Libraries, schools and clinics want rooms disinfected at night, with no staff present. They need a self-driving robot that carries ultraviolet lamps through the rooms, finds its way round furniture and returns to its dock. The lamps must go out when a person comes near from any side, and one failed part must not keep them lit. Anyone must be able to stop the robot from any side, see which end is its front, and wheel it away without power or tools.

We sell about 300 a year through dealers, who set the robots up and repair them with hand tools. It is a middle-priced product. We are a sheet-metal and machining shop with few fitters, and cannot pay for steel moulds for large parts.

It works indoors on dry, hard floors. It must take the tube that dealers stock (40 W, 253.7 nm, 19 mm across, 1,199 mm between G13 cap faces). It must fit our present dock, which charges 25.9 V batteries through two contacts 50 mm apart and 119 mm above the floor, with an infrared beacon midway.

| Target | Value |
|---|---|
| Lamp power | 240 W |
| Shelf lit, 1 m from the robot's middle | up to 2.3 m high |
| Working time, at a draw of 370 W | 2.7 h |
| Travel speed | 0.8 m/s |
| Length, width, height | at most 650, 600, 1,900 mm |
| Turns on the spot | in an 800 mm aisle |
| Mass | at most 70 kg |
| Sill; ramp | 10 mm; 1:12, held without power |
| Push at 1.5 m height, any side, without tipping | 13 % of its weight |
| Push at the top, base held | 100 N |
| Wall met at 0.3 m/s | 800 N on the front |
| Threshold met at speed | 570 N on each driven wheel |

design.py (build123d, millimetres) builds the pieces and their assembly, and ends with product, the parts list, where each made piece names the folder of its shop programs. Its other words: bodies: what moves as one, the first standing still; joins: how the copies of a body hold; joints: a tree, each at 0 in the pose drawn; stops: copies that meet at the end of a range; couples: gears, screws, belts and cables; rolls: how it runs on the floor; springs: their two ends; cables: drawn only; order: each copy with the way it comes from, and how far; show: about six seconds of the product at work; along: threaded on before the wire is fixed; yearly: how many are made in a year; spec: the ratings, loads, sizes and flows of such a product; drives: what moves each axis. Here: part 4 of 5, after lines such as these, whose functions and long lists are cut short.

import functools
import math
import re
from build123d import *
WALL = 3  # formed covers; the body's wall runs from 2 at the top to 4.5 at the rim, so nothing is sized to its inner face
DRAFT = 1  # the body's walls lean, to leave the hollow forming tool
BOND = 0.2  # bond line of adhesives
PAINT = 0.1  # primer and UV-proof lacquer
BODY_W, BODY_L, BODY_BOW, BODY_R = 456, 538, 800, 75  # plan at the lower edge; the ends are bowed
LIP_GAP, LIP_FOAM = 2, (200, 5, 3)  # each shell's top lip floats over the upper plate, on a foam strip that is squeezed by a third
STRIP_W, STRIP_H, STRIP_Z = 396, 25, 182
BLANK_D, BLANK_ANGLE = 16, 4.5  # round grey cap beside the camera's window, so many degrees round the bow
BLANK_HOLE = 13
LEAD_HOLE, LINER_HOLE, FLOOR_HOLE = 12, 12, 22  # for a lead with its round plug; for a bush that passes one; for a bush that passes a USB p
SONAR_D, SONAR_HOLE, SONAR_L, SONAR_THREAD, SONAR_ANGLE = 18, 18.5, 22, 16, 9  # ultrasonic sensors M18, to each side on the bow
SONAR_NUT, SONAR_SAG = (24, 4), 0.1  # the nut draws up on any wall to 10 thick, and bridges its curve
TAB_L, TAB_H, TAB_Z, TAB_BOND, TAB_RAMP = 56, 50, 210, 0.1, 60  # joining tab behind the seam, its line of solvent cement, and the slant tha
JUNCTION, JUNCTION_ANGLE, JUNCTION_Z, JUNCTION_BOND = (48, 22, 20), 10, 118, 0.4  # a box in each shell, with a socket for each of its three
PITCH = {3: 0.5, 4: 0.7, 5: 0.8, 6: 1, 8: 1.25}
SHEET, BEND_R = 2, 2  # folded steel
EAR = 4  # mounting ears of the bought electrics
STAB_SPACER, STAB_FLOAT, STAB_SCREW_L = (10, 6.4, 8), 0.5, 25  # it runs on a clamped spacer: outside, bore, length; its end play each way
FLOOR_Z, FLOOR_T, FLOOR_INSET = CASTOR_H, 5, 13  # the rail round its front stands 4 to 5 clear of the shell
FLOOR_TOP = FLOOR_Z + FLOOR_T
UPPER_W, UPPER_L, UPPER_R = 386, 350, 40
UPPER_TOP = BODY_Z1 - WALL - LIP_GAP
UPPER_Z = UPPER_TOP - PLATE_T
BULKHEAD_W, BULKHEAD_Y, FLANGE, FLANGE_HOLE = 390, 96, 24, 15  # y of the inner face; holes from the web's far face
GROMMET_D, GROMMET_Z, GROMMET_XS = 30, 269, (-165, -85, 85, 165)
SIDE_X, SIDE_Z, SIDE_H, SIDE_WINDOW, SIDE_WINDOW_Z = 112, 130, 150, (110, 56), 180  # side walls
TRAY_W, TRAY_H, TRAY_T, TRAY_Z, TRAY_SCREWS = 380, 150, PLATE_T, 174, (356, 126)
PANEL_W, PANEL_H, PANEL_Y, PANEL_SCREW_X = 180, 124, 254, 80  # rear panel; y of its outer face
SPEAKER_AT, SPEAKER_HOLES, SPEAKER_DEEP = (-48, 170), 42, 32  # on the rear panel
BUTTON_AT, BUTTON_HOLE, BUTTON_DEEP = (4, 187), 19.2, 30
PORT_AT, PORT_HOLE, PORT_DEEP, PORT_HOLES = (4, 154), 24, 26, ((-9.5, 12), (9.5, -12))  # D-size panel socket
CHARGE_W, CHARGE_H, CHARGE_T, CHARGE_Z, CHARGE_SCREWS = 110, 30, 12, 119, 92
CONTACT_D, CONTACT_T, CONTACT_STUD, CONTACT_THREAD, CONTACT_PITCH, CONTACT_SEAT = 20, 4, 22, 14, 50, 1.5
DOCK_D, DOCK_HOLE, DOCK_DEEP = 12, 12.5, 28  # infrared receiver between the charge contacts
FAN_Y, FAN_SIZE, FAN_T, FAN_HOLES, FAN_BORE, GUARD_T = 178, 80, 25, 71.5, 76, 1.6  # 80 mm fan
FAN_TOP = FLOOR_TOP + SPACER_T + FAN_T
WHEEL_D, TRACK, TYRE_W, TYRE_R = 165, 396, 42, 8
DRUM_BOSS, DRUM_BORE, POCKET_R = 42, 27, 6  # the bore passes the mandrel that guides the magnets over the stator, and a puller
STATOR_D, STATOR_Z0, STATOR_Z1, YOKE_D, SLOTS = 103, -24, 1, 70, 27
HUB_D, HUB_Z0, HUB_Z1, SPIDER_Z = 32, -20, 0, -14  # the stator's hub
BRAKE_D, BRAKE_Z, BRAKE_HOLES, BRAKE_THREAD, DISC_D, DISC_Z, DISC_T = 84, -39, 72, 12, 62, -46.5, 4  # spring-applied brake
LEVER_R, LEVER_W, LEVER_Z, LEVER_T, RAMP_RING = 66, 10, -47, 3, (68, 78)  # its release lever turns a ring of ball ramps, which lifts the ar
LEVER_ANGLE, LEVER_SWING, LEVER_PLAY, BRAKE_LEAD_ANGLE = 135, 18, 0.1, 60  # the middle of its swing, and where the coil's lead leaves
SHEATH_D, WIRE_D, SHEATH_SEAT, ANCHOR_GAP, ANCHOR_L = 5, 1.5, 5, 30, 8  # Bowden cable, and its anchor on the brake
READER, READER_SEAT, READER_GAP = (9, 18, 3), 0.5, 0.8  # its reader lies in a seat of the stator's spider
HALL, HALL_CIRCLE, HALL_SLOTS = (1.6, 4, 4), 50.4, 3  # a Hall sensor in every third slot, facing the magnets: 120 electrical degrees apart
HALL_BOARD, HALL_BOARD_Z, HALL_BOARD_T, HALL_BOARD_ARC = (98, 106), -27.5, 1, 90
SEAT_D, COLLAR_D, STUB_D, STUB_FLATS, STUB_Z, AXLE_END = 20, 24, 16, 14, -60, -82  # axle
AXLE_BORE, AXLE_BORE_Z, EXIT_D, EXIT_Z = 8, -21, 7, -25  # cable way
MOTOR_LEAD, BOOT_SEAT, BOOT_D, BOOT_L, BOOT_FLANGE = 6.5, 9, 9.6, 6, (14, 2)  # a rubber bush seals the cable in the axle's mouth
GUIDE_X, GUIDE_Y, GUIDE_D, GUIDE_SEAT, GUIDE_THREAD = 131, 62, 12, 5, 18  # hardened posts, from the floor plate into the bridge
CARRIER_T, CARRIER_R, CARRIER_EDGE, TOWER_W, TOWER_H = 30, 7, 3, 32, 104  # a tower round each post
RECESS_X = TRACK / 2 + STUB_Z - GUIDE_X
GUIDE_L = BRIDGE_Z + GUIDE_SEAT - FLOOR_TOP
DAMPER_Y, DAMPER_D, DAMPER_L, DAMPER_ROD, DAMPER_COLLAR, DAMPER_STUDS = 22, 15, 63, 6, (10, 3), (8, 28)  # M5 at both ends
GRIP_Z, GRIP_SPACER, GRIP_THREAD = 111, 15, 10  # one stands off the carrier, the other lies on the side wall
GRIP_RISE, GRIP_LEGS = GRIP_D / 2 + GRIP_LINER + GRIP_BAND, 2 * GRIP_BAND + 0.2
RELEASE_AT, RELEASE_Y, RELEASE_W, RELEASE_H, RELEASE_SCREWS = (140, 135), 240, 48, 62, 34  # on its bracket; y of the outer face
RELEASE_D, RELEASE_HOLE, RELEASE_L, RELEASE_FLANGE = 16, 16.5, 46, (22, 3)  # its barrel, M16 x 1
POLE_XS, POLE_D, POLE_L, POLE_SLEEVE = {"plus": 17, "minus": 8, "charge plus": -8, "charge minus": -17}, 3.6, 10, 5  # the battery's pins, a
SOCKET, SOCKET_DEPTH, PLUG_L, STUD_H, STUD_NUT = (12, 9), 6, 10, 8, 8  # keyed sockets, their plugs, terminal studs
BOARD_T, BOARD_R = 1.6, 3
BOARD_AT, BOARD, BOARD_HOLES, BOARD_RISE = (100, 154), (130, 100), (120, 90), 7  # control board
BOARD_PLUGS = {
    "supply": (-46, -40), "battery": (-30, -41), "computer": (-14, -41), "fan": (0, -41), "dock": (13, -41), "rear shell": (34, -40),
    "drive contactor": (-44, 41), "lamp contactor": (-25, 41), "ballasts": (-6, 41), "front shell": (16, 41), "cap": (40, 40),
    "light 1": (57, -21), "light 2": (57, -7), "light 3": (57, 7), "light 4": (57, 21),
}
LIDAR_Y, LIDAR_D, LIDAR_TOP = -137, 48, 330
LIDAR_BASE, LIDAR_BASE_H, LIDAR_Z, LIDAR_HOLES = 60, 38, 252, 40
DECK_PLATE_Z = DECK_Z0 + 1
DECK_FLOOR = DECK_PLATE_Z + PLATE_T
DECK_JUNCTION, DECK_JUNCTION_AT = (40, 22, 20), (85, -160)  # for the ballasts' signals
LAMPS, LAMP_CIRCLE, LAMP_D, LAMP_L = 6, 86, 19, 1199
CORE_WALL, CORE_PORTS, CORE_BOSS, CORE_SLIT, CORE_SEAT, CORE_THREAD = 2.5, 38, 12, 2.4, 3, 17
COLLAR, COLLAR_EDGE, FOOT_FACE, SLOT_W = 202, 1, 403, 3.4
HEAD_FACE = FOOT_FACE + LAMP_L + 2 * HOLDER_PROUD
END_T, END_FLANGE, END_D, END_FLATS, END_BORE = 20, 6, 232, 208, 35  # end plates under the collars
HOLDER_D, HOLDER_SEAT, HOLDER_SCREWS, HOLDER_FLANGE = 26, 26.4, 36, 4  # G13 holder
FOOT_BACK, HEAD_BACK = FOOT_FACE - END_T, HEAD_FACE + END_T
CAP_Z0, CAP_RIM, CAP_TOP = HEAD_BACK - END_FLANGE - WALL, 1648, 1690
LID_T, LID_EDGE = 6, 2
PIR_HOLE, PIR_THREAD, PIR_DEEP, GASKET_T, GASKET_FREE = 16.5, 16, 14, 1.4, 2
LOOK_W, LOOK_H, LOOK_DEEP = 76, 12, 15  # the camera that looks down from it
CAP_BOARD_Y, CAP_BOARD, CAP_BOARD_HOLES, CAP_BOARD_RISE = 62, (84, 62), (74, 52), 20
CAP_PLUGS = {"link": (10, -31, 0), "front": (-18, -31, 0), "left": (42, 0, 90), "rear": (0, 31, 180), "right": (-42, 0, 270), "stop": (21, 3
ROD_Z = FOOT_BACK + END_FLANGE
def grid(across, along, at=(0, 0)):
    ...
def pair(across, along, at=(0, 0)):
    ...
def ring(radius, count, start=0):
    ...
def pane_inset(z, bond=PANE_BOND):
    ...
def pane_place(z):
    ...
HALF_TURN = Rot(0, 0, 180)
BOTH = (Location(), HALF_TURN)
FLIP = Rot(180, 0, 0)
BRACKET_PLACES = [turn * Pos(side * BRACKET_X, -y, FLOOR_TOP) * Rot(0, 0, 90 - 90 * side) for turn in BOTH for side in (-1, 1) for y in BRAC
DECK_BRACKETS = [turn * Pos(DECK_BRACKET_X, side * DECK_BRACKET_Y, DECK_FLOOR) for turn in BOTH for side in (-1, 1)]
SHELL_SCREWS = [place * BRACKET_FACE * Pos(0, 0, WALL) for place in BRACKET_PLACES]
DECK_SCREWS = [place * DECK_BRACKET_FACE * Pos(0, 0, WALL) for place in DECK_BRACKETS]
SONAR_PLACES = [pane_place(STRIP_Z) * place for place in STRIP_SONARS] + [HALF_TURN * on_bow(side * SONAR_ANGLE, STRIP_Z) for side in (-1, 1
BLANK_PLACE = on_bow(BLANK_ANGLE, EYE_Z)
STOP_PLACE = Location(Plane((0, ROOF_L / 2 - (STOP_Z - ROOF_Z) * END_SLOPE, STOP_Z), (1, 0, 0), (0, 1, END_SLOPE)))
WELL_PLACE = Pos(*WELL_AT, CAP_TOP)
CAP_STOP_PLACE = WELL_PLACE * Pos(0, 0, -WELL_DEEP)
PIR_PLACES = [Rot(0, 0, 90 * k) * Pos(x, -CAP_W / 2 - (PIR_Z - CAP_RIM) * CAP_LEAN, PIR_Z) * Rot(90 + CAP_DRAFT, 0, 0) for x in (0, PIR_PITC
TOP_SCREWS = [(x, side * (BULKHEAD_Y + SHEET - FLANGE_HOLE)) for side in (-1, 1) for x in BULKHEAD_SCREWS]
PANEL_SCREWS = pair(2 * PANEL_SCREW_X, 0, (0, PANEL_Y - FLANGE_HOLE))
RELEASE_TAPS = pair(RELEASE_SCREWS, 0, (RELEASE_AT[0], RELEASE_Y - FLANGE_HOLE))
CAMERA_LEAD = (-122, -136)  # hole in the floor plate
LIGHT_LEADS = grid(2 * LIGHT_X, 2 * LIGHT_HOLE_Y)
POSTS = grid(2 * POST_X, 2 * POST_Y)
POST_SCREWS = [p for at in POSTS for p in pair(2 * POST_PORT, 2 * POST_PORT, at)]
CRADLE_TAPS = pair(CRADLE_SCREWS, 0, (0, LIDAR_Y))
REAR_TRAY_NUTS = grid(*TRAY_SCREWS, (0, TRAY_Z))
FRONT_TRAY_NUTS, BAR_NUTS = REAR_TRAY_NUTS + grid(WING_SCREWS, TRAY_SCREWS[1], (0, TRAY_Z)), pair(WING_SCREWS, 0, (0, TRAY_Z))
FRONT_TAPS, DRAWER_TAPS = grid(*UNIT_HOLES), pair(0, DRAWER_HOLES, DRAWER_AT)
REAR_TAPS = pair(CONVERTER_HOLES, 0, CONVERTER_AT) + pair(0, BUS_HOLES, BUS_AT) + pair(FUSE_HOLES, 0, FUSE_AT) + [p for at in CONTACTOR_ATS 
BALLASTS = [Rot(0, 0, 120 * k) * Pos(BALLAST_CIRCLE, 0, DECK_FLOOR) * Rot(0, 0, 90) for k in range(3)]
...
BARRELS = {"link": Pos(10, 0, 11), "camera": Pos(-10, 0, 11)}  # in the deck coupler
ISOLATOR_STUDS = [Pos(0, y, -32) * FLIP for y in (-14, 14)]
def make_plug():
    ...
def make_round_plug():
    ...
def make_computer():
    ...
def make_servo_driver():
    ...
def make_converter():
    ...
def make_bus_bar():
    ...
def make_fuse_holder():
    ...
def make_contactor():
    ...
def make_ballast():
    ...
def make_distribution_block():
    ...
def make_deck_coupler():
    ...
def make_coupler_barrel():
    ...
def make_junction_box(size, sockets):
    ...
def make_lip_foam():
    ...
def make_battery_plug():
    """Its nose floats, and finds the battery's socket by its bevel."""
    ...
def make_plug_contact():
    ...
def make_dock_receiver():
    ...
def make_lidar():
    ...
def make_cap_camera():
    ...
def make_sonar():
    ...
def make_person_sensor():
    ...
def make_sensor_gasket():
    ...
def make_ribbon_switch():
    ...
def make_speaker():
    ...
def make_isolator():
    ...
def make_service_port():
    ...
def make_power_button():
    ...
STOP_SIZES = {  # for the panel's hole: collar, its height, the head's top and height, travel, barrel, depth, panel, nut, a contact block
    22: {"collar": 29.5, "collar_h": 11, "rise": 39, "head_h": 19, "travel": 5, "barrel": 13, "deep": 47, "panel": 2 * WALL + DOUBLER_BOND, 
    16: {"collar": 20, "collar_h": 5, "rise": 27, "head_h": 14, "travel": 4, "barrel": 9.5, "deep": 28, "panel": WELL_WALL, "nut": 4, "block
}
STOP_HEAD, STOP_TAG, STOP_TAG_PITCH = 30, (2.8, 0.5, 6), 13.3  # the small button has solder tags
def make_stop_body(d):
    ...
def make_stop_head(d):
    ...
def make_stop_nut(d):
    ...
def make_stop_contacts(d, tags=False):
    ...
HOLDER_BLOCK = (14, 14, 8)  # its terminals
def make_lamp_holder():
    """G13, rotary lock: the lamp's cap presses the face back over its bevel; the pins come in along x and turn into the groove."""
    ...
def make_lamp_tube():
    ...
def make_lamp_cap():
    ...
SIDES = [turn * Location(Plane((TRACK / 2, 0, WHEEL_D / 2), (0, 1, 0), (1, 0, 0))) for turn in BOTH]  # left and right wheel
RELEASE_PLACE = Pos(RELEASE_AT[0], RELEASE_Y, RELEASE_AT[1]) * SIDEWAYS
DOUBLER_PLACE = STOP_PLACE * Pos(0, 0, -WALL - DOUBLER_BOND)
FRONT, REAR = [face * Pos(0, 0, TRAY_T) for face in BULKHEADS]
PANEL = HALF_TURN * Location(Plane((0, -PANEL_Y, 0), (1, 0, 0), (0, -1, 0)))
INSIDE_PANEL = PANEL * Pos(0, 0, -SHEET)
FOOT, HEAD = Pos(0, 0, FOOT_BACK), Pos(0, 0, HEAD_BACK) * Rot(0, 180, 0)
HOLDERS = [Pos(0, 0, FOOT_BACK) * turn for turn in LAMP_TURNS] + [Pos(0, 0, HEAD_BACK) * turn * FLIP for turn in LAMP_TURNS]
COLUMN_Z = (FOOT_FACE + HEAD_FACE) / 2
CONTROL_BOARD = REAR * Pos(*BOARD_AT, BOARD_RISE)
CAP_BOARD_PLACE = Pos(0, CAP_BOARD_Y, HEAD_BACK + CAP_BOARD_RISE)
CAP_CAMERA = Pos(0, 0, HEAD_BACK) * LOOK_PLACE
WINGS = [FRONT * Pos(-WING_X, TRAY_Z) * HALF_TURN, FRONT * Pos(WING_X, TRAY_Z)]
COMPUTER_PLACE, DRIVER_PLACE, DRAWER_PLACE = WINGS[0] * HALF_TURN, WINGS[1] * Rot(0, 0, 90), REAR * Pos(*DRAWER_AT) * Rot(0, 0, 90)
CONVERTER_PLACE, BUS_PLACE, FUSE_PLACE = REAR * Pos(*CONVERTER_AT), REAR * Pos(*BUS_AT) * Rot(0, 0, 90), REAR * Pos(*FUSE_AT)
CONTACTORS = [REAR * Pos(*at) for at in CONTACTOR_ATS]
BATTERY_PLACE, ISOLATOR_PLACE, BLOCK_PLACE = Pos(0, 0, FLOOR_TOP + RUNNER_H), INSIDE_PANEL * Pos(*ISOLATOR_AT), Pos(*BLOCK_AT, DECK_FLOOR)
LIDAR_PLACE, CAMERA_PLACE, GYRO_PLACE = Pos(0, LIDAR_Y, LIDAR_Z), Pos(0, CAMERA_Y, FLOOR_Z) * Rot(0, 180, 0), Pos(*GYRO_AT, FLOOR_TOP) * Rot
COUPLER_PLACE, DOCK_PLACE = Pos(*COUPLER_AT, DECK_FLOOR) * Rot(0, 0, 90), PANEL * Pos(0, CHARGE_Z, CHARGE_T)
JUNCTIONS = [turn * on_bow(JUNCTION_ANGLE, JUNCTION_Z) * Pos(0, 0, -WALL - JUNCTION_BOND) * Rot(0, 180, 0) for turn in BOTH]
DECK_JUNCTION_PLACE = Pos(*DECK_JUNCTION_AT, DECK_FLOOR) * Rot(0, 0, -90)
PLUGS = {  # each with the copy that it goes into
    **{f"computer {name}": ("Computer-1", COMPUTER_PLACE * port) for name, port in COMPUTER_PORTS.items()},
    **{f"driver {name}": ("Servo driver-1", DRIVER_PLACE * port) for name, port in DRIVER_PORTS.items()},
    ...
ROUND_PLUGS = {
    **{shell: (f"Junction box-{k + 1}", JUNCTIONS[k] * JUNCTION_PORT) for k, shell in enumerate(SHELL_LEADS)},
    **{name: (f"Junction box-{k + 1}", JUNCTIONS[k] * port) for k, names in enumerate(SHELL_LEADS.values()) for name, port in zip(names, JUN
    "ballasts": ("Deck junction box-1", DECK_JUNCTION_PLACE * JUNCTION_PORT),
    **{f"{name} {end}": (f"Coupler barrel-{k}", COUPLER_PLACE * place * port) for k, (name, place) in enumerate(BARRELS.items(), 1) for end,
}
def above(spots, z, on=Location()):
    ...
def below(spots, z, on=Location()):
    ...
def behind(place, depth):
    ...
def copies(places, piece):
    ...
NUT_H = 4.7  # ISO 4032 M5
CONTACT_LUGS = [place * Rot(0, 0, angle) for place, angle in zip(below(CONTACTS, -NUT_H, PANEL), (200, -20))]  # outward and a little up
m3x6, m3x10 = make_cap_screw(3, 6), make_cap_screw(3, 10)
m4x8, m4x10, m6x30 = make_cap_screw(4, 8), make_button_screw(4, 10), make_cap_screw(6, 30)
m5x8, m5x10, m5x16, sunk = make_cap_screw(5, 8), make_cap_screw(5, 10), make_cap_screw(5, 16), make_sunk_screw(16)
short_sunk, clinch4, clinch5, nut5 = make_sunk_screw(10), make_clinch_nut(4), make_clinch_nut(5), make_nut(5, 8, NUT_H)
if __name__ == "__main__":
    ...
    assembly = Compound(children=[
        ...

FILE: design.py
        *copies([s * Pos(0, 0, TYRE_W / 2) for s in SIDES], make_blanking_cap(DRUM_BORE + 4, DRUM_BORE + 0.1)),  # Hub plug
        *copies(SIDES, make_brake_body()),  # Brake body
        *copies(SIDES, make_brake_disc()),  # Brake disc
        *copies(SIDES, make_brake_lever()),  # Brake lever
        *copies([p for s in SIDES for p in below(pair(BRAKE_HOLES, 0), STUB_Z - RECESS_X - CARRIER_T / 2, s)], make_cap_screw(5, 30)),  # Brake screw
        Pos(RELEASE_AT[0], RELEASE_Y, FLOOR_TOP) * make_release_bracket(),  # Release bracket-1
        *copies(above(RELEASE_TAPS, FLOOR_TOP + SHEET), m5x8),  # Release screw
        RELEASE_PLACE * make_release_barrel(),  # Release barrel-1
        RELEASE_PLACE * make_release_knob(),  # Release knob-1
        behind(RELEASE_PLACE, SHEET) * make_nut(RELEASE_D, 19, 4),  # Release nut-1
        *copies(WINGS, make_front_tray()),  # Front tray
        *copies(above(FRONT_TRAY_NUTS, 0, FRONT), short_sunk),  # Front tray screw
        COMPUTER_PLACE * make_computer(),  # Computer-1
        DRIVER_PLACE * make_servo_driver(),  # Servo driver-1
        *copies([p for wing in WINGS for p in above(FRONT_TAPS, EAR, wing)], m4x8),  # Front unit screw
        REAR * make_rear_tray(),  # Rear tray-1
        *copies(above(grid(*BOARD_HOLES, BOARD_AT), -TRAY_T, REAR), make_clinch_standoff()),  # Clinch standoff
        CONTROL_BOARD * make_control_board(),  # Control board-1
        *copies(above(grid(*BOARD_HOLES), BOARD_T, CONTROL_BOARD), m3x6),  # Control board screw
        CONVERTER_PLACE * make_converter(),  # Converter-1
        BUS_PLACE * make_bus_bar(),  # Bus bar-1
        FUSE_PLACE * make_fuse_holder(),  # Fuse holder-1
        *copies(CONTACTORS, make_contactor()),  # Contactor
        *copies(above(REAR_TAPS, EAR, REAR), m4x8),  # Rear unit screw
        *copies(above(REAR_TRAY_NUTS, 0, REAR), m5x10),  # Tray screw
        DRAWER_PLACE * make_battery_plug(),  # Battery plug-1
        *copies([DRAWER_PLACE * Pos(x, 0, DRAWER_TIP) for x in POLE_XS.values()], make_plug_contact()),  # Battery plug contact
        *copies(above(DRAWER_TAPS, EAR, REAR), m4x8),  # Battery plug screw
        HALF_TURN * Pos(0, -PANEL_Y, FLOOR_TOP) * make_rear_panel(),  # Rear panel-1
        *copies(above(PANEL_SCREWS, FLOOR_TOP + SHEET), m5x8),  # Panel screw
        INSIDE_PANEL * Pos(*SPEAKER_AT) * make_speaker(),  # Speaker-1
        *copies(above(SPEAKER_BOLTS, 0, PANEL), make_cap_screw(3, 12)),  # Speaker screw
        *copies(below(SPEAKER_BOLTS, -4, INSIDE_PANEL), make_lock_nut(3)),  # Speaker nut
        ISOLATOR_PLACE * make_isolator(),  # Battery switch-1
        *copies(above(PANEL_BOLTS, 0, PANEL), m4x10),  # Switch screw
        INSIDE_PANEL * Pos(*PORT_AT) * make_service_port(),  # Service socket-1
        *copies(above(PORT_SCREWS, 0, PANEL), m3x6),  # Socket screw
        PANEL * Pos(*BUTTON_AT) * make_power_button(),  # Power button-1
        INSIDE_PANEL * Pos(*BUTTON_AT) * FLIP * make_nut(19, 22, 3),  # Power button nut-1
        PANEL * Pos(0, CHARGE_Z) * make_charge_block(),  # Charge block-1
        *copies(above(CONTACTS, CHARGE_T - CONTACT_SEAT, PANEL), make_charge_contact()),  # Charge contact
        *copies(below(CONTACTS, 0, PANEL), nut5),  # Contact nut
        *copies(CONTACT_LUGS, make_ring_terminal()),  # Ring terminal
        *copies(below(CONTACTS, -NUT_H - LUG_T, PANEL), nut5),  # Terminal nut
        *copies(below(CHARGE_BOLTS, 0, INSIDE_PANEL), m4x10),  # Charge block screw
        DOCK_PLACE * make_dock_receiver(),  # Dock receiver-1
        behind(DOCK_PLACE, CHARGE_T + SHEET) * make_nut(DOCK_D, 17, 4),  # Dock receiver nut-1
        Pos(0, 0, UPPER_TOP) * make_upper_plate(),  # Upper plate-1
        *copies(above(POSTS, UPPER_TOP), make_deck_post()),  # Deck post
        *copies(below(POST_SCREWS, UPPER_Z), m5x16),  # Lower post screw
        LIDAR_PLACE * make_lidar_cradle(),  # Lidar cradle-1
        LIDAR_PLACE * make_lidar(),  # Lidar-1
        *copies(below(pair(LIDAR_HOLES, 0, (0, LIDAR_Y)), LIDAR_Z - SHEET), m4x10),  # Lidar screw
        *copies(below(CRADLE_TAPS, UPPER_Z - SHEET), make_cap_screw(4, 6)),  # Cradle screw
        *copies(above(TOP_SCREWS, UPPER_TOP), short_sunk),  # Upper plate screw
        Pos(0, 0, UPPER_TOP) * make_top_cover(),  # Top cover-1
        *copies(above(pair(0, UPPER_L - LIP_FOAM[1]), UPPER_TOP), make_lip_foam()),  # Lip foam
        make_front_shell(),  # Front shell-1
        make_rear_shell(),  # Rear shell-1
        pane_place(STRIP_Z) * make_front_strip(),  # Front strip-1
        BLANK_PLACE * make_blanking_cap(BLANK_D, BLANK_HOLE - BOND),  # Front cap-1
        *copies([Pos(side * (BODY_W / 2 - pane_inset(TAB_Z, TAB_BOND)), 0, TAB_Z) * Rot(0, -side * (90 + DRAFT), 0) * Rot(0, 0, 90) for side in (1, -1)], make_seam_tab()),  # Seam tab
        *copies(BRACKET_PLACES, make_shell_bracket()),  # Shell bracket
        *copies([behind(screw, WALL + SHEET) for screw in SHELL_SCREWS + DECK_SCREWS], clinch4),  # Bracket nut
        *copies([place * Pos(0, 0, SHEET) for place in BRACKET_PLACES], clinch4),  # Foot nut
        *copies([behind(place, FLOOR_T) for place in BRACKET_PLACES], make_flanged_screw(4, 12)),  # Slot screw
        *copies([place * Pos(0, 0, SHEET) for place in DECK_BRACKETS], m4x8),  # Bracket screw
        *copies(SHELL_SCREWS, make_flanged_screw(4, 12)),  # Shell screw
        *copies(JUNCTIONS, make_junction_box(JUNCTION, [JUNCTION_PORT, *JUNCTION_SOCKETS])),  # Junction box
        DECK_JUNCTION_PLACE * make_junction_box(DECK_JUNCTION, [JUNCTION_PORT]),  # Deck junction box-1
        make_bumper(),  # Bumper-1
        make_ribbon_switch(),  # Ribbon switch-1
        *copies(SONAR_PLACES, make_sonar()),  # Ultrasonic sensor
        *copies([behind(place, WALL + SONAR_SAG) * Rot(0, 0, 30) for place in SONAR_PLACES], make_nut(SONAR_D, *SONAR_NUT)),  # Sonar nut
        DOUBLER_PLACE * make_stop_doubler(),  # Stop doubler-1
        STOP_PLACE * make_stop_body(22),  # Stop button body-1
        STOP_PLACE * make_stop_head(22),  # Stop button head-1
        STOP_PLACE * make_stop_nut(22),  # Stop button nut-1
        STOP_PLACE * make_stop_contacts(22),  # Stop button contacts-1
        Pos(0, 0, DECK_PLATE_Z) * make_deck_plate(),  # Deck plate-1
        *copies(above(POST_SCREWS, DECK_FLOOR), m5x16),  # Upper post screw
        *copies(above(STANDOFFS, DECK_FLOOR), make_hex_standoff(FOOT_BACK - DECK_FLOOR)),  # Column standoff
        *copies(below(STANDOFFS, DECK_PLATE_Z), make_button_screw(5, 16)),  # Standoff screw
        *copies(BALLASTS, make_ballast()),  # Ballast
        BLOCK_PLACE * make_distribution_block(),  # Distribution block-1
        COUPLER_PLACE * make_deck_coupler(),  # Deck coupler-1
        *copies([COUPLER_PLACE * place for place in BARRELS.values()], make_coupler_barrel()),  # Coupler barrel
        *copies(above(DECK_TAPS, DECK_FLOOR + EAR), m4x8),  # Ballast screw
        *copies([*below(POSTS, UPPER_Z), *above(POSTS, DECK_FLOOR)], make_cable_bush(LINER_HOLE)),  # Cable bush
        *copies([place for _, place in PLUGS.values()], make_plug()),  # Plug

        *copies([place for _, place in ROUND_PLUGS.values()], make_round_plug()),  # Round plug
        FOOT * make_column_foot(),  # Column foot-1
        *copies(above(STANDOFFS, END_FLANGE, FOOT), sunk),  # Foot screw
        Pos(0, 0, FOOT_FACE - CORE_SEAT) * make_core(),  # Reflector core-1
        *copies([p for end in (FOOT, HEAD) for p in below(ring(CORE_PORTS, LAMPS), 0, end)], m6x30),  # Core screw
        *copies(HOLDERS, make_lamp_holder()),  # Lamp holder
        *copies([p for holder in HOLDERS for p in below(pair(0, HOLDER_SCREWS), -HOLDER_FLANGE, holder)], m3x10),  # Holder screw
        make_deck_cover(),  # Deck cover-1
        *copies(DECK_BRACKETS, make_deck_bracket()),  # Deck bracket
        *copies([place * Pos(0, 0, PAINT) for place in DECK_SCREWS], m4x10),  # Deck screw
        *copies(below(RODS, FOOT_BACK), make_rod_stud()),  # Rod stud
        *copies(above(RODS, ROD_Z), make_guard_rod()),  # Guard rod
        make_cap_tray(),  # Cap tray-1
        HEAD * make_column_head(),  # Column head-1
        *copies(above(RODS, HEAD_BACK), make_cap_screw(4, 16)),  # Rod screw
        *copies(above(STANDOFFS, HEAD_BACK), make_hex_standoff(CAP_TOP - LID_T - HEAD_BACK)),  # Lid standoff
        *copies(above(STANDOFFS, END_FLANGE, HEAD), sunk),  # Head screw
        Pos(0, 0, HEAD_BACK) * make_camera_pod(),  # Camera pod-1
        CAP_CAMERA * make_cap_camera(),  # Cap camera-1
        *copies(above(POD_TAPS, HEAD_BACK + WALL), m3x10),  # Pod screw
        *copies(above(CAP_BOARD_TAPS, HEAD_BACK), make_board_standoff()),  # Board standoff
        CAP_BOARD_PLACE * make_cap_board(),  # Cap board-1
        *copies(above(grid(*CAP_BOARD_HOLES), BOARD_T, CAP_BOARD_PLACE), m3x6),  # Cap board screw
        *copies(PIR_PLACES, make_person_sensor()),  # Person sensor
        *copies(PIR_PLACES, make_sensor_gasket()),  # Sensor gasket
        *copies([behind(place, WALL) for place in PIR_PLACES], make_nut(PIR_THREAD, 19, 4)),  # Sensor nut
        Pos(0, 0, CAP_TOP) * make_cap_lid(),  # Cap lid-1
        *copies(above(STANDOFFS, CAP_TOP), sunk),  # Lid screw
        WELL_PLACE * make_stop_well(),  # Stop well-1
        CAP_STOP_PLACE * make_stop_body(16),  # Cap stop body-1
        CAP_STOP_PLACE * make_stop_head(16),  # Cap stop head-1
        CAP_STOP_PLACE * make_stop_nut(16),  # Cap stop nut-1
        CAP_STOP_PLACE * make_stop_contacts(16, tags=True),  # Cap stop contacts-1
        *copies([Pos(0, 0, COLUMN_Z) * turn for turn in LAMP_TURNS], make_lamp_tube()),  # UV lamp tube
        *copies([Pos(0, 0, COLUMN_Z) * turn * end * Pos(0, 0, -LAMP_L / 2) for turn in LAMP_TURNS for end in (Location(), FLIP)], make_lamp_cap()),  # UV lamp cap
    ])


# Cables

BEND, SHEATH_BEND = 3.2, 6  # radius of a cable and of a Bowden sheath, in diameters
RED, BLUE, GREY, SILICONE, JACKET = "red rubber", "blue rubber", "grey rubber", "white rubber", "black rubber"
LANES = {"left": GROMMET_XS[2], "right": GROMMET_XS[1], "far left": GROMMET_XS[3], "far right": GROMMET_XS[0]}


def run(start, first, legs, last, end):
    """Corners from one end to the other: each leaves along its own z, and between them the legs go along the axes named.

    A letter goes to the far end's coordinate, a letter with a number goes to that one, and letters in one word go slantwise.
    """
    here, there = [list((place * Pos(0, 0, length)).position) for place, length in ((start, first), (end, last))]
    corners = [start.position, Vector(here)]
    for leg in legs.split():
        for axis, value in re.findall(r"([xyz])(-?\d*)", leg):
            here["xyz".index(axis)] = float(value) if value else there["xyz".index(axis)]
        corners.append(Vector(here))
    return [*corners, Vector(there), end.position]


def rounded(body, d, corners, bend=BEND):
    """Points and directions along the corners, each bent to its radius."""
    corners = [b for a, b in zip([None, *corners], corners) if a is None or (b - a).length > 0.01]
    ways = [(b - a).normalized() for a, b in zip(corners, corners[1:])]
    points = [(corners[0], ways[0])]
    for corner, before, after in zip(corners[1:], ways, ways[1:]):
        reach = bend * d * math.tan(math.radians(before.get_angle(after)) / 2)
        points += [(corner - before * reach, before), (corner + after * reach, after)] if reach > 0.1 else []
    return [[body, [round(v, 2) for v in at], [round(v, 3) for v in way]] for at, way in [*points, (corners[-1], ways[-1])]]


def cable(d, finish, *runs, body="frame"):
    return {"d": d, "finish": finish, "through": rounded(body, d, [corner for corners in runs for corner in corners])}


def plug(name):
    return {**PLUGS, **ROUND_PLUGS}[name][1] * Pos(0, 0, PLUG_L)


def lug(terminal, angle):
    """A ring lug on a stud, so many degrees round it."""
    return terminal * Rot(0, 0, angle) * Pos(STUD_NUT / 2, 0, 3) * Rot(0, 90, 0)


def header(name):
    return CONTROL_BOARD * Pos(*BOARD_PLUGS[name], BOARD_T)


def cap_header(name):
    x, y, turn = CAP_PLUGS[name]
    return CAP_BOARD_PLACE * Pos(x, y, BOARD_T + 2) * Rot(0, 0, turn) * FRONTWAYS * Pos(0, 0, -SOCKET_DEPTH)


def grommet(lane, slot, end, inward=False):
    """One of six places in a grommet's mouth; the end is -1 in front and 1 at the rear."""
    across, up = ring(GROMMET_D / 4, 6)[slot]
    mouth = Pos(LANES[lane] + math.copysign(1, LANES[lane]) * across, end * (BULKHEAD_Y + SHEET / 2), GROMMET_Z + up)
    return mouth * (SIDEWAYS if (end > 0) != inward else FRONTWAYS)


def through(x, y, z, up):
    return Pos(x, y, z) if up else Pos(x, y, z) * FLIP


def post(name, up, slot=0):
    """The bore of a deck post, at its lower or upper end; two leads lie side by side in it."""
    x, y = POSTS[("right front", "right rear", "left front", "left rear").index(name)]
    return through(x + slot * 2.55, y, DECK_FLOOR - 1 if up else UPPER_Z + 1, up)


def core(x, y, up):
    return through(x, y, HEAD_FACE if up else FOOT_FACE, up)


BATTERY = {name: DRAWER_PLACE * at for name, at in DRAWER_LEADS.items()}
FUSE_IN, FUSE_OUT = [FUSE_PLACE * at for at in FUSE_STUDS]
SWITCH_IN, SWITCH_OUT = [ISOLATOR_PLACE * at for at in ISOLATOR_STUDS]
DRIVES_IN, DRIVES_OUT, LAMPS_IN, LAMPS_OUT = [place * at for place in CONTACTORS for at in CONTACTOR_STUDS]
MINUS, (BLOCK_PLUS, BLOCK_MINUS) = [BUS_PLACE * at for at in BUS_STUDS], [BLOCK_PLACE * at for at in BLOCK_STUDS]
DECK_BOX = [DECK_JUNCTION_PLACE * at for at in DECK_JUNCTION_LEADS]
CONTACT_ENDS = [place * Pos(LUG_L, 0, LUG_BARREL / 2) * Rot(0, 90, 0) for place in CONTACT_LUGS]
SONAR_ENDS = [behind(place, SONAR_L) for place in SONAR_PLACES]
RIBBON_ENDS = [RIBBON_PLACE * Pos(x, 0, 0) * FLIP for x in (-1, 1)]
STOP_END = behind(STOP_PLACE, STOP_SIZES[22]["deep"])
CAP_STOP_END = CAP_STOP_PLACE * Pos(0, STOP_TAG_PITCH / 2, 2 - STOP_SIZES[16]["deep"] - STOP_TAG[2]) * Rot(-60, 0, 0)
LIGHT_ENDS = above(LIGHT_LEADS, FLOOR_Z)
FAN_END = Pos(1 - FAN_SIZE / 2, FAN_Y, FAN_TOP - 2) * Rot(0, -90, 0)
LOOP_Y, LOOP_Z, BRAKE_LOOP_Y, BRAKE_LOOP_Z = 22, 150, 40, 190  # free loops above each carrier take its travel
LEAD_X, BRAKE_X = GUIDE_X - CARRIER_T / 2 - GRIP_SPACER - GRIP_RISE, TRACK / 2 + (STUB_Z + BRAKE_Z) / 2
MOTOR_LOOPS = [Pos(way * (SIDE_X - GRIP_RISE), LOOP_Y, GROMMET_Z) * FRONTWAYS for way in (1, -1)]
BRAKE_LOOPS = [turn * Pos(BRAKE_X, BRAKE_LOOP_Y, GROMMET_Z) * FRONTWAYS for turn in BOTH]
SHEATH_ENDS = [RELEASE_PLACE * ferrule * Pos(0, 0, -SHEATH_SEAT) for ferrule in FERRULES[::-1]]

CABLES = [
    # the battery's main circuit, 10 mm2
    cable(6.5, RED, run(BATTERY["plus"], 27, "", 35, lug(FUSE_IN, 270))),
    cable(6.5, RED, run(lug(FUSE_OUT, 270), 20, "", 27, lug(SWITCH_IN, 0))),
    cable(6.5, RED, run(lug(SWITCH_OUT, 180), 35, "", 22, lug(DRIVES_IN, 270))),
    cable(6.5, BLUE, run(BATTERY["minus"], 54, "", 67, lug(MINUS[3], 0))),
    # its branches and the charging leads, 6 mm2
    cable(5, RED, run(lug(DRIVES_IN, 90), 29, "", 11, lug(LAMPS_IN, 0))),
    cable(5, RED, run(lug(LAMPS_IN, 270), 12, "", 22, plug("converter plus"))),
    cable(5, BLUE, run(lug(MINUS[0], 90), 13, "", 35, plug("converter minus"))),
    cable(5, RED, run(lug(DRIVES_OUT, 180), 10, "", 19, grommet("left", 1, 1)), run(grommet("left", 1, -1), 36, "", 23, plug("driver plus"))),
    cable(5, BLUE, run(lug(MINUS[2], 90), 17, "x68z238", 14, grommet("left", 4, 1)), run(grommet("left", 4, -1), 11, "", 33, plug("driver minus"))),
    cable(5, RED, run(lug(LAMPS_OUT, 180), 13, "", 11, post("left rear", False, -1)), run(post("left rear", True, -1), 20, "", 18, lug(BLOCK_PLUS, 270))),
    cable(5, BLUE, run(lug(MINUS[1], 90), 12, "x62z164", 53, post("left rear", False, 1)), run(post("left rear", True, 1), 21, "", 11, lug(BLOCK_MINUS, 0))),
    cable(5, RED, run(BATTERY["charge plus"], 5, "x-51y211z137", 24, CONTACT_ENDS[1])),
    cable(5, BLUE, run(BATTERY["charge minus"], 7, "", 30, CONTACT_ENDS[0])),
    # 12 V, two cores each
    cable(3, JACKET, run(behind(PANEL * Pos(*BUTTON_AT), BUTTON_DEEP), 6, "", 6, plug("converter switch"))),
    cable(4, JACKET, run(plug("converter board"), 15, "x-28z126", 30, header("supply"))),
    cable(4, JACKET, run(plug("converter computer"), 16, "x-29z195", 12, grommet("far right", 3, 1)), run(grommet("far right", 3, -1), 13, "", 17, plug("computer supply"))),
    cable(3, JACKET, run(FAN_END, 6, "", 21, header("fan"))),
    cable(3, JACKET, run(LIGHT_ENDS[0], 14, "x-192y-160z128 x-197y-154z248", 5, grommet("far right", 0, -1)), run(grommet("far right", 0, 1), 6, "", 33, header("light 1"))),
    cable(3, JACKET, run(LIGHT_ENDS[1], 9, "", 20, header("light 2"))),
    cable(3, JACKET, run(LIGHT_ENDS[2], 7, "", 75, grommet("far left", 0, -1)), run(grommet("far left", 0, 1), 10, "x-40y175z227", 24, header("light 3"))),
    cable(3, JACKET, run(LIGHT_ENDS[3], 9, "x100y167z120", 15, header("light 4"))),
    # each contactor's coil and mirror contact, on its own captive lead with a plug that fits no other header
    cable(4, JACKET, run(CONTACTORS[0] * COIL_LEAD, 28, "", 37, header("drive contactor"))),
    cable(4, JACKET, run(CONTACTORS[1] * COIL_LEAD, 19, "x-34z187", 23, header("lamp contactor"))),
    # one lead to each shell, with a loop that lets the shell be drawn clear before it is unplugged
    cable(4, GREY, run(plug("front shell"), 59, "y-142 yz90", 113, grommet("far left", 3, -1)), run(grommet("far left", 3, 1), 12, "x-28y169z236", 26, header("front shell"))),
    cable(4, GREY, run(plug("rear shell"), 47, "yz289 x-75", 78, header("rear shell"))),
    # inside the shells: each lead comes on its part, and its plug passes that part's hole
    cable(3, GREY, run(SONAR_ENDS[0], 11, "", 24, plug("sonar 1"))),
    cable(3, GREY, run(SONAR_ENDS[1], 11, "", 24, plug("sonar 2"))),
    *(cable(1.5, GREY, run(end, 6.2, f"z{104 + y}", 24, plug("ribbon") * Pos(0, y))) for end, y in zip(RIBBON_ENDS, (1, -1))),
    cable(3, GREY, run(SONAR_ENDS[2], 8, "x2y207z143", 20, plug("sonar 3"))),
    cable(3, GREY, run(SONAR_ENDS[3], 12, "", 24, plug("sonar 4"))),
    cable(4, JACKET, run(STOP_END, 12, "", 22, plug("stop button"))),
    # the upper stop button's four cores, long enough for the lid to be lifted and unplugged
    cable(4, JACKET, run(CAP_STOP_END, 22, "x100y50 y110z", 20, cap_header("stop"))),
    # sensors and data
    cable(3, GREY, run(BATTERY["data"], 11, "", 27, header("battery"))),
    cable(3, GREY, run(behind(DOCK_PLACE, DOCK_DEEP), 6, "x-35y200z122", 21, header("dock"))),
    cable(4, GREY, run(plug("computer board"), 12, "", 14, grommet("right", 4, -1)), run(grommet("right", 4, 1), 13, "", 33, header("computer"))),
    cable(  # crosses behind the front bulkhead, where two grommets hold it above the battery's way
        4, GREY, run(plug("computer driver"), 8, "", 20, grommet("right", 3, -1)),
        run(grommet("right", 3, -1, True), 14, "", 14, grommet("left", 2, -1, True)), run(grommet("left", 2, -1), 48, "", 45, plug("driver computer")),
    ),
    cable(5, GREY, run(plug("computer lidar"), 16, "", 29, plug("lidar"))),
    cable(4, GREY, run(plug("computer camera"), 18, "", 6, through(*CAMERA_LEAD, FLOOR_TOP, True)), run(through(*CAMERA_LEAD, FLOOR_TOP, False), 14, "", 8, plug("camera"))),
    cable(4, GREY, run(plug("computer gyroscope"), 37, "", 28, plug("gyroscope"))),
    cable(5, GREY, run(plug("computer service"), 12, "", 14, grommet("right", 1, -1)), run(grommet("right", 1, 1), 11, "", 14, behind(INSIDE_PANEL * Pos(*PORT_AT), PORT_DEEP))),
    cable(3, GREY, run(plug("computer speaker"), 13, "", 12, grommet("far right", 4, -1)), run(grommet("far right", 4, 1), 18, "", 8, behind(INSIDE_PANEL * Pos(*SPEAKER_AT), SPEAKER_DEEP))),
    # up a post each, by their round plugs, to the deck; and from its coupler up the core to the cap
    cable(4, GREY, run(header("ballasts"), 32, "x-44y130z246", 14, grommet("far left", 2, 1)), run(grommet("far left", 2, -1), 9, "", 12, post("left front", False)), run(post("left front", True), 17, "", 18, plug("ballasts"))),
    cable(4, GREY, run(header("cap"), 33, "", 7, post("right rear", False)), run(post("right rear", True), 17, "", 28, plug("link below"))),
    cable(4, GREY, run(plug("computer cap camera"), 8, "", 4, post("right front", False)), run(post("right front", True), 17, "", 28, plug("camera below"))),
    cable(4, GREY, run(plug("link above"), 14, "", 32, core(0, 2.6, False)), run(core(0, 2.6, True), 53, "", 6, cap_header("link"))),
    cable(4, GREY, run(plug("camera above"), 14, "", 32, core(0, -2.6, False)), run(core(0, -2.6, True), 34, "", 17, behind(CAP_CAMERA, LOOK_DEEP))),
    cable(2.5, GREY, run(behind(PIR_PLACES[0], PIR_DEEP), 9, "", 91, cap_header("front"))),
    cable(2.5, GREY, run(behind(PIR_PLACES[1], PIR_DEEP), 4, "", 7, cap_header("left"))),
    cable(2.5, GREY, run(behind(PIR_PLACES[2], PIR_DEEP), 5, "", 4, cap_header("rear"))),
    cable(2.5, GREY, run(behind(PIR_PLACES[3], PIR_DEEP), 6, "", 4, cap_header("right"))),
    cable(2.5, GREY, run(behind(PIR_PLACES[4], PIR_DEEP), 9, "", 91, cap_header("front 2"))),
    cable(2.5, GREY, run(behind(PIR_PLACES[5], PIR_DEEP), 4, "", 7, cap_header("left 2"))),
    cable(2.5, GREY, run(behind(PIR_PLACES[6], PIR_DEEP), 5, "", 4, cap_header("rear 2"))),
    cable(2.5, GREY, run(behind(PIR_PLACES[7], PIR_DEEP), 6, "", 5, cap_header("right 2"))),
    # the ballasts' supplies, 2 x 0.5 mm2, and their enable and lamp-lit lines
    cable(4, JACKET, run(plug("block 1"), 8, "x170y83", 19, plug("ballast 1.5"))),
    cable(4, JACKET, run(plug("block 2"), 15, "x15z385 x-73y", 22, plug("ballast 2.5"))),
    cable(4, JACKET, run(plug("block 3"), 61, "x2y-189z", 20, plug("ballast 3.5"))),
    cable(3, GREY, run(DECK_BOX[0], 11, "x163y-59", 18, plug("ballast 1.6"))),
    cable(3, GREY, run(DECK_BOX[1], 12, "x54y-33z374 x5y190", 15, plug("ballast 2.6"))),
    cable(3, GREY, run(DECK_BOX[2], 11, "x-31", 14, plug("ballast 3.6"))),
]
MOTOR_RUNS = [
    run(MOTOR_LOOPS[0], 45, "", 30, grommet("left", 0, -1, True)) + run(grommet("left", 0, -1), 28, "", 75, plug("driver left motor")),
    run(MOTOR_LOOPS[1], 52, "", 15, grommet("left", 3, -1, True)) + run(grommet("left", 3, -1), 12, "x120yz", 23, plug("driver right motor")),
]
BRAKE_RUNS = [
    run(BRAKE_LOOPS[0], 90, "", 12, grommet("far left", 4, -1, True)) + run(grommet("far left", 4, -1), 54, "", 13, plug("driver left brake")),
    run(BRAKE_LOOPS[1], 12, "x-120z283 x156y-78", 7, grommet("far left", 1, -1, True)) + run(grommet("far left", 1, -1), 7, "x162yz228", 11, plug("driver right brake")),
]
SHEATH_RUNS = [
    run(grommet("far left", 5, 1), 35, "", 40, SHEATH_ENDS[0]),
    run(grommet("far right", 5, 1), 20, "x-74y160z280 x78y171z218", 33, SHEATH_ENDS[1]),
]
for k in range(LAMPS):  # two cores to each end of each lamp
    n, lamp = k // 2 + 1, (k - 1) % LAMPS
    x, y = ring(12, LAMPS, 30)[lamp]
    lower, upper = [HOLDERS[lamp + LAMPS * end] * Pos(side * HOLDER_BLOCK[0] / 2, 0, -HOLDER_FLANGE - 5) * Rot(0, side * 90, 0) for end, side in ((0, 1), (1, -1))]
    CABLES.append(cable(3, SILICONE, run(plug(f"ballast {n}.{1 + 3 * (k % 2)}"), 5, "", 10, lower)))
    CABLES.append(cable(3, SILICONE, run(plug(f"ballast {n}.{2 + k % 2}"), 20, "", FOOT_FACE - DECK_FLOOR - 14, core(x, y, False)), run(core(x, y, True), END_T + 11, "", 12, upper)))
for k, (side, way) in enumerate((("left", 1), ("right", -1))):  # three phases and the sensors through the axle, the brake's two cores, and its Bowden cable
    wheel, body = SIDES[k], f"{side} carrier"
    coil, anchor = wheel * Rot(0, 0, BRAKE_LEAD_ANGLE) * Pos(0, 0, BRAKE_X - TRACK / 2), wheel * ANCHOR
    motor_end = [(wheel * Pos(0, 0, EXIT_Z - 8)).position, *(Vector(way * LEAD_X, y, z) for y, z in ((0, WHEEL_D / 2), (0, LOOP_Z), (LOOP_Y, LOOP_Z)))]
    brake_end = [(coil * Pos(BRAKE_D / 2 + out, 0)).position for out in (0, 8)]
    brake_end += [Vector(way * BRAKE_X, y, BRAKE_LOOP_Z) for y in (brake_end[-1].Y, way * BRAKE_LOOP_Y)]
    sheath_end = [(anchor * Pos(0, 0, out)).position for out in (-SHEATH_SEAT, 20)]
    sheath_end += [sheath_end[-1] + Vector(0, 0, 20)]
    sheath_run = [SHEATH_RUNS[k][0] - Vector(0, BULKHEAD_Y / 2, 0), *SHEATH_RUNS[k]]
    for d, start, rest in ((MOTOR_LEAD, motor_end, MOTOR_RUNS[k]), (3, brake_end, BRAKE_RUNS[k])):
        CABLES.append({"d": d, "finish": JACKET, "through": rounded(body, d, start) + rounded("frame", d, rest)})
    sheath = rounded(body, SHEATH_D, sheath_end, SHEATH_BEND) + rounded("frame", SHEATH_D, sheath_run, SHEATH_BEND)
    eye = rounded(f"{side} brake lever", WIRE_D, [(wheel * LEVER_EYE * Pos(0, 0, LEVER_Z + LEVER_T / 2)).position, sheath_end[0]])[0]
    nipple = rounded("brake release", WIRE_D, [sheath_run[-1], (SHEATH_ENDS[k] * Pos(0, 0, SHEATH_SEAT - RELEASE_L - SLIDER_Z)).position])[-1]
    CABLES += [{"d": SHEATH_D, "finish": JACKET, "through": sheath}, {"d": WIRE_D, "finish": "steel", "through": [eye, *sheath, nipple]}]
    halls = ((HALL_CIRCLE, HALL_BOARD_Z - 0.8), (YOKE_D / 2 - 3, HALL_BOARD_Z - 0.8), (YOKE_D / 2 - 6, STATOR_Z0), (READER_X + 3.5, STATOR_Z0))  # between two coils, to the reader
    CABLES.append(cable(1.2, GREY, [(wheel * HALL_TURN * Pos(r, 0, z)).position for r, z in halls], body=body))
    for x, colour in ((-1.8, "yellow rubber"), (0, "green rubber"), (1.8, BLUE)):
        CABLES.append(cable(1.8, colour, [(wheel * Pos(x, y, z)).position for y, z in ((-0.8, EXIT_Z - 8), (-0.8, EXIT_Z - 0.5), (YOKE_D / 2 - 1, EXIT_Z - 0.5))], body=body))
    reader = ((0, -2.5, EXIT_Z - 8), (0, -2.5, EXIT_Z + 1.3), (0, HUB_D / 2 + 4, EXIT_Z + 1.3), (READER_X, HUB_D / 2 + 4, SPIDER_Z - 1.5), (READER_X, READER[1] / 2, SPIDER_Z - 1.5))
    CABLES.append(cable(1.5, GREY, [(wheel * Pos(*p)).position for p in reader], body=body))


# The product


def some(name, first, last=None):
    return [f"{name}-{k}" for k in range(first, (last or first) + 1)]


def made(folder, material, finish, **more):
    return {"folder": folder, "material": material, "finish": finish, **more}


def unit(name, material, finish, grams, **more):
    return {"bought": name, "material": material, "finish": finish, "grams": grams, **more}


def thread(d, start, end, male=False, pitch=None):
    return {"male": male, "d": d, "pitch": pitch or PITCH[d], "from": list(start), "to": list(end)}


def taps(d, spots, z0, z1):
    return [thread(d, (x, y, z0), (x, y, z1)) for x, y in spots]


def put(names, way, travel):
    return {"put": names if isinstance(names, list) else [names], "from": list(way), "travel": travel}


def group(name, first, *steps):
    return {"group": name, "steps": [{"put": first if isinstance(first, list) else [first]}, *steps]}


def outward(place):
    return [round(v, 4) for v in Plane(place).z_dir]


UP, DOWN, FORE, AFT = (0, 0, 1), (0, 0, -1), (0, -1, 0), (0, 1, 0)
WHITE, BLACK, FRAME_PAINT = "#f1efe9 plastic", "black plastic", "#26282b paint"
CASTOR = "swivel castor, top plate 66 x 66, 63 x 28 nylon, 60 kg"
MOTOR = "frameless outer-rotor torque motor 116 x 25, 27 slots, 30 magnets, three Hall sensors, 24 V 250 W, 7 N m"
STOP = "mushroom emergency stop switch for a 22 mm hole, latching, 2 NC, 10 A"
CAP_STOP = "emergency stop button 16 mm, 30 mm head, twist release, 2 NC"
SONAR = "ultrasonic sensor 40 kHz, 5 V, in an M18 x 1 housing, its lead with a 3-pole M8 plug"
BUTTON = "latching power button for a 19 mm hole, 5 A"
FAN = "axial fan 80 x 80 x 25, 12 V 2 W, 64 m3/h"
PIR = "passive infrared sensor 5 m, 12 V, in an M16 x 1 housing; its contact is closed only while it has power and sees nobody"
DOCK = "infrared docking receiver 38 kHz, 5 V, in an M12 x 1 housing"
BRAKE = "spring-applied brake 84 x 21, 24 V 8 W, 4 N m, with a hand release lever whose contact opens the coil's circuit"
RELEASE = "twist-lock pull control for two Bowden cables, stroke 21, M16 x 1"
DAMPER = "hydraulic damper 15 x 6, stroke 25, M5 studs, 150 N at 0.1 m/s both ways"
P_CLIP = "P-clip 6 mm, band 12 wide, rubber-lined steel, M5"
BLIND_PLUG = "floating blind-mate plug, 4 x 75 A and 4 signal contacts"
TWIN_COUPLER = "twin M8 coupler, 8-pole for signals and 4-pole for USB"
LAMP = "UV-C germicidal lamp 40 W, 253.7 nm, quartz 19 x 1199, G13"
FASTENERS = {  # all screws that have no lock nut go in with threadlocker, or with varnish in plastics
    "ISO4762 M3x6": ("Control board screw", "Cap board screw", "Socket screw"),
    "ISO4762 M3x10": ("Holder screw", "Pod screw"),
    "ISO4762 M3x12": ("Speaker screw",),
    "ISO4762 M4x6": ("Cradle screw",),
    "ISO4762 M4x8": ("Ballast screw", "Front unit screw", "Rear unit screw", "Gyroscope screw", "Battery plug screw", "Bracket screw"),
    "ISO4762 M4x12": ("Cover screw",),
    "ISO4762 M4x16": ("Rod screw",),
    "ISO4762 M4x40": ("Fan screw",),
    "ISO4762 M5x8": ("Bulkhead screw", "Panel screw", "Strap screw", "Release screw", "Wall clip screw"),
    "ISO4762 M5x10": ("Tray screw",),
    "ISO4762 M5x16": ("Lower post screw", "Upper post screw"),
    "ISO4762 M5x20": ("Bar screw",),
    "ISO4762 M5x25": ("Carrier clip screw",),
    "ISO4762 M5x30": ("Brake screw",),
    "ISO4762 M5x35": ("Bridge screw",),
    "ISO4762 M6x16": ("Castor screw",),
    "ISO4762 M6x20": ("Lower guide screw",),
    "ISO4762 M6x30": ("Core screw", "Upper guide screw"),
    "ISO4762 M8x25": ("Clamp screw",),
    "ISO7380 M4x10": ("Camera screw", "Switch screw", "Charge block screw", "Lidar screw"),
    "ISO7380 M5x12": ("Runner screw",),
    "ISO7380 M5x16": ("Standoff screw",),
    "ISO10642 M5x10": ("Upper plate screw", "Front tray screw"),
    "ISO10642 M5x16": ("Foot screw", "Head screw", "Lid screw"),
    "ISO10511 M3": ("Speaker nut",),
    "ISO7040 M5": ("Damper nut",),
    "ISO7040 M6": ("Castor nut", "Stabiliser nut"),
    "ISO4017 M8x45": ("Setting screw",),
    "ISO4035 M8": ("Setting nut",),
    "ISO4032 M5": ("Contact nut", "Terminal nut"),
    "ROD M4x20": ("Rod stud",),
    "CLINCH M4": ("Bracket nut", "Foot nut"),
    "CLINCH M5": ("Top nut", "Tray nut", "Wall nut"),
    "STANDOFF M3x12": ("Clinch standoff",),
    "BEARING 6002": ("Drum bearing inner", "Drum bearing outer"),
    "BEARING 6003": ("Cover bearing inner", "Cover bearing outer"),
}
PIECES = {
    "Floor plate": made("floor_plate", "mild steel S235", FRAME_PAINT),
    "Bumper rail": made("bumper_rail", "mild steel S235", FRAME_PAINT),
    "Stabiliser bracket": made("stabiliser_bracket", "mild steel S235", FRAME_PAINT),
    "Stabiliser skid": made("stabiliser_skid", "mild steel S235", FRAME_PAINT),
    "Stabiliser wheel": made("stabiliser_wheel", "acetal (POM)", BLACK),
    "Bulkhead": made("bulkhead", "steel DC01", FRAME_PAINT),

    "Side wall": made("side_wall", "steel DC01", FRAME_PAINT),
    "Upper plate": made("upper_plate", "aluminium 5052-H32", "aluminium"),
    "Deck plate": made("deck_plate", "aluminium 5052-H32", "#f1efe9 paint"),
    "Deck post": made("deck_post", "aluminium 6063-T6", "#18181a paint"),
    "Front tray": made("front_tray", "aluminium 5052-H32", "aluminium"),
    "Rear tray": made("rear_tray", "aluminium 5052-H32", "aluminium"),
    "Rear panel": made("rear_panel", "steel DC01", FRAME_PAINT),
    "Battery mat": made("battery_mat", "rubber EPDM", "black rubber"),
    "Battery strap": made("battery_strap", "steel DC01", "zinc steel"),
    "Battery runner": made("battery_runner", "acetal (POM)", BLACK),
    "Battery bar": made("battery_bar", "aluminium 5052-H32", "aluminium"),
    "Fan spacer": made("fan_spacer", "ASA", WHITE),
    "Lidar cradle": made("lidar_cradle", "steel DC01", "zinc steel"),
    "Shell bracket": made("shell_bracket", "steel DC01", "zinc steel"),
    "Deck bracket": made("deck_bracket", "steel DC01", "zinc steel"),
    "Release bracket": made("release_bracket", "steel DC01", "zinc steel"),
    "Charge block": made("charge_block", "acetal (POM)", BLACK),
    "Charge contact": made("charge_contact", "brass C360", "nickel", threads=[thread(5, (0, 0, -CONTACT_STUD), (0, 0, CONTACT_THREAD - CONTACT_STUD), male=True)]),
    "Control board": made("control_board", "FR4", "green plastic"),
    "Cap board": made("cap_board", "FR4", "green plastic"),
    "Carrier": made("carrier", "aluminium 6061-T6", "aluminium"),
    "Clamp cap": made("clamp_cap", "steel C45", "zinc steel"),
    "Bridge": made("bridge", "aluminium 6061-T6", "aluminium"),
    "Bush tube": made("bush_tube", "aluminium 6061-T6", "aluminium"),
    "Spring pilot": made("spring_pilot", "aluminium 6061-T6", "aluminium"),
    "Stop ring": made("stop_ring", "rubber NBR", "black rubber"),
    "Spring": made("spring", "spring steel", "zinc steel"),
    "Axle": made("axle", "steel C45", "steel"),
    "Drum": made("drum", "aluminium 6061-T6", "aluminium"),
    "Motor cover": made("motor_cover", "aluminium 6061-T6", "aluminium"),
    "Tyre": made("tyre", "rubber NR", "black rubber"),
    "Front shell": made("front_shell", "ASA", WHITE),
    "Rear shell": made("rear_shell", "ASA", WHITE),
    "Top cover": made("top_cover", "ASA", WHITE),
    "Seam tab": made("seam_tab", "ASA", WHITE),
    "Stop doubler": made("stop_doubler", "ASA", WHITE),
    "Front strip": made("front_strip", "acrylic", BLACK),
    "Bumper": made("bumper", "foam", "black rubber"),
    "Deck cover": made("deck_cover", "ASA", "#f1efe9 paint"),
    "Column foot": made("column_foot", "aluminium 6061-T6", "#f1efe9 paint"),
    "Column head": made("column_head", "aluminium 6061-T6", "#f1efe9 paint"),
    "Reflector core": made("reflector_core", "aluminium 6063-T6", "polished aluminium"),
    "Guard rod": made("guard_rod", "stainless steel 304", "stainless steel"),
    "Cap tray": made("cap_tray", "ASA", "#f1efe9 paint"),
    "Cap lid": made("cap_lid", "ASA", WHITE),
    "Stop well": made("stop_well", "aluminium 6061-T6", "#f5c400 paint"),
    "Camera pod": made("camera_pod", "resin", "#f1efe9 paint"),
    **{name: {"bought": size} for size, names in FASTENERS.items() for name in names},
    "Deck screw": {"bought": "ISO7380 M4x10", "finish": "#f1efe9 paint"},  # the covers' screws have heads in their colour
    **{
        name: unit("flanged button head screw M4 x 12, ISO 7380-2", "steel", finish, 1.7, threads=[thread(4, (0, 0, 0), (0, 0, -12), male=True)])
        for name, finish in (("Shell screw", "#f1efe9 paint"), ("Slot screw", "zinc steel"))
    },
    "Castor plate": unit(CASTOR, "zinc steel", "zinc steel", 130),
    "Castor fork": unit(CASTOR, "zinc steel", "zinc steel", 150),
    "Castor wheel": unit(CASTOR, "PA6", BLACK, 70),
    "Stabiliser screw": unit("flanged button head screw M6 x 25, ISO 7380-2", "steel", "zinc steel", 7, threads=[thread(6, (0, 0, 0), (0, 0, -STAB_SCREW_L), male=True)]),
    "Stabiliser spacer": unit("round spacer M6 x 8, bore 6.4, outside 10, steel", "steel", "zinc steel", 2.9),
    "Ball bush": unit("linear ball bush 12 x 21 x 30, standard, 410 N", "bearing steel", "ground steel", 32),
    "Guide post": unit("hardened linear shaft 12 h6 x 135, 60 HRC, hard chromed, tapped M6 at both ends", "hardened shaft steel", "chrome", 110, threads=taps(6, [(0, 0)], 0, GUIDE_THREAD) + taps(6, [(0, 0)], GUIDE_L, GUIDE_L - GUIDE_THREAD)),
    "Damper body": unit(DAMPER, "steel", "black paint", 50, threads=[thread(5, (0, 0, 0), (0, 0, -DAMPER_STUDS[0]), male=True)]),
    "Damper rod": unit(DAMPER, "steel", "chrome", 17, threads=[thread(5, (0, 0, 0), (0, 0, DAMPER_STUDS[1]), male=True)]),
    "Cable clip": unit(P_CLIP, "zinc steel", "zinc steel", 4.4),
    "Clip liner": unit(P_CLIP, "rubber", "black rubber", 0.7, flexible=True),
    "Clip spacer": unit("round spacer M5 x 15, bore 5.3, outside 10, aluminium", "aluminium", "aluminium", 2.3),
    "Axle boot": unit("flanged rubber sealing bush for a 9 mm hole and a 6.5 mm cable", "rubber", "black rubber", 0.5, flexible=True),
    "Wave washer": unit("wave spring washer 15 x 22 x 0.25, for a 15 mm shaft, 35 N", "spring steel", "blackened steel", 0.4, flexible=True),
    "Hub plug": unit("push-in blanking plug for a 27 mm hole", "LDPE", BLACK, 1),
    "Front cap": unit("blanking cap for a 13 mm hole", "PA6", "light grey plastic", 0.4),
    "Brake body": unit(BRAKE, "steel", "zinc steel", 560, threads=taps(5, pair(BRAKE_HOLES, 0), STUB_Z, STUB_Z + BRAKE_THREAD)),
    "Brake disc": unit(BRAKE, "friction lining", "dark grey plastic", 15),
    "Brake lever": unit(BRAKE, "steel", "zinc steel", 35),
    "Release barrel": unit(RELEASE, "brass", "nickel", 55, threads=[thread(RELEASE_D, (0, 0, 0), (0, 0, -RELEASE_L), male=True, pitch=1)]),
    "Release knob": unit(RELEASE, "PA6, on a steel stem", "grey plastic", 22),
    "Release nut": unit(RELEASE, "brass", "nickel", 4, threads=[thread(RELEASE_D, (0, 0, 0), (0, 0, 4), pitch=1)]),
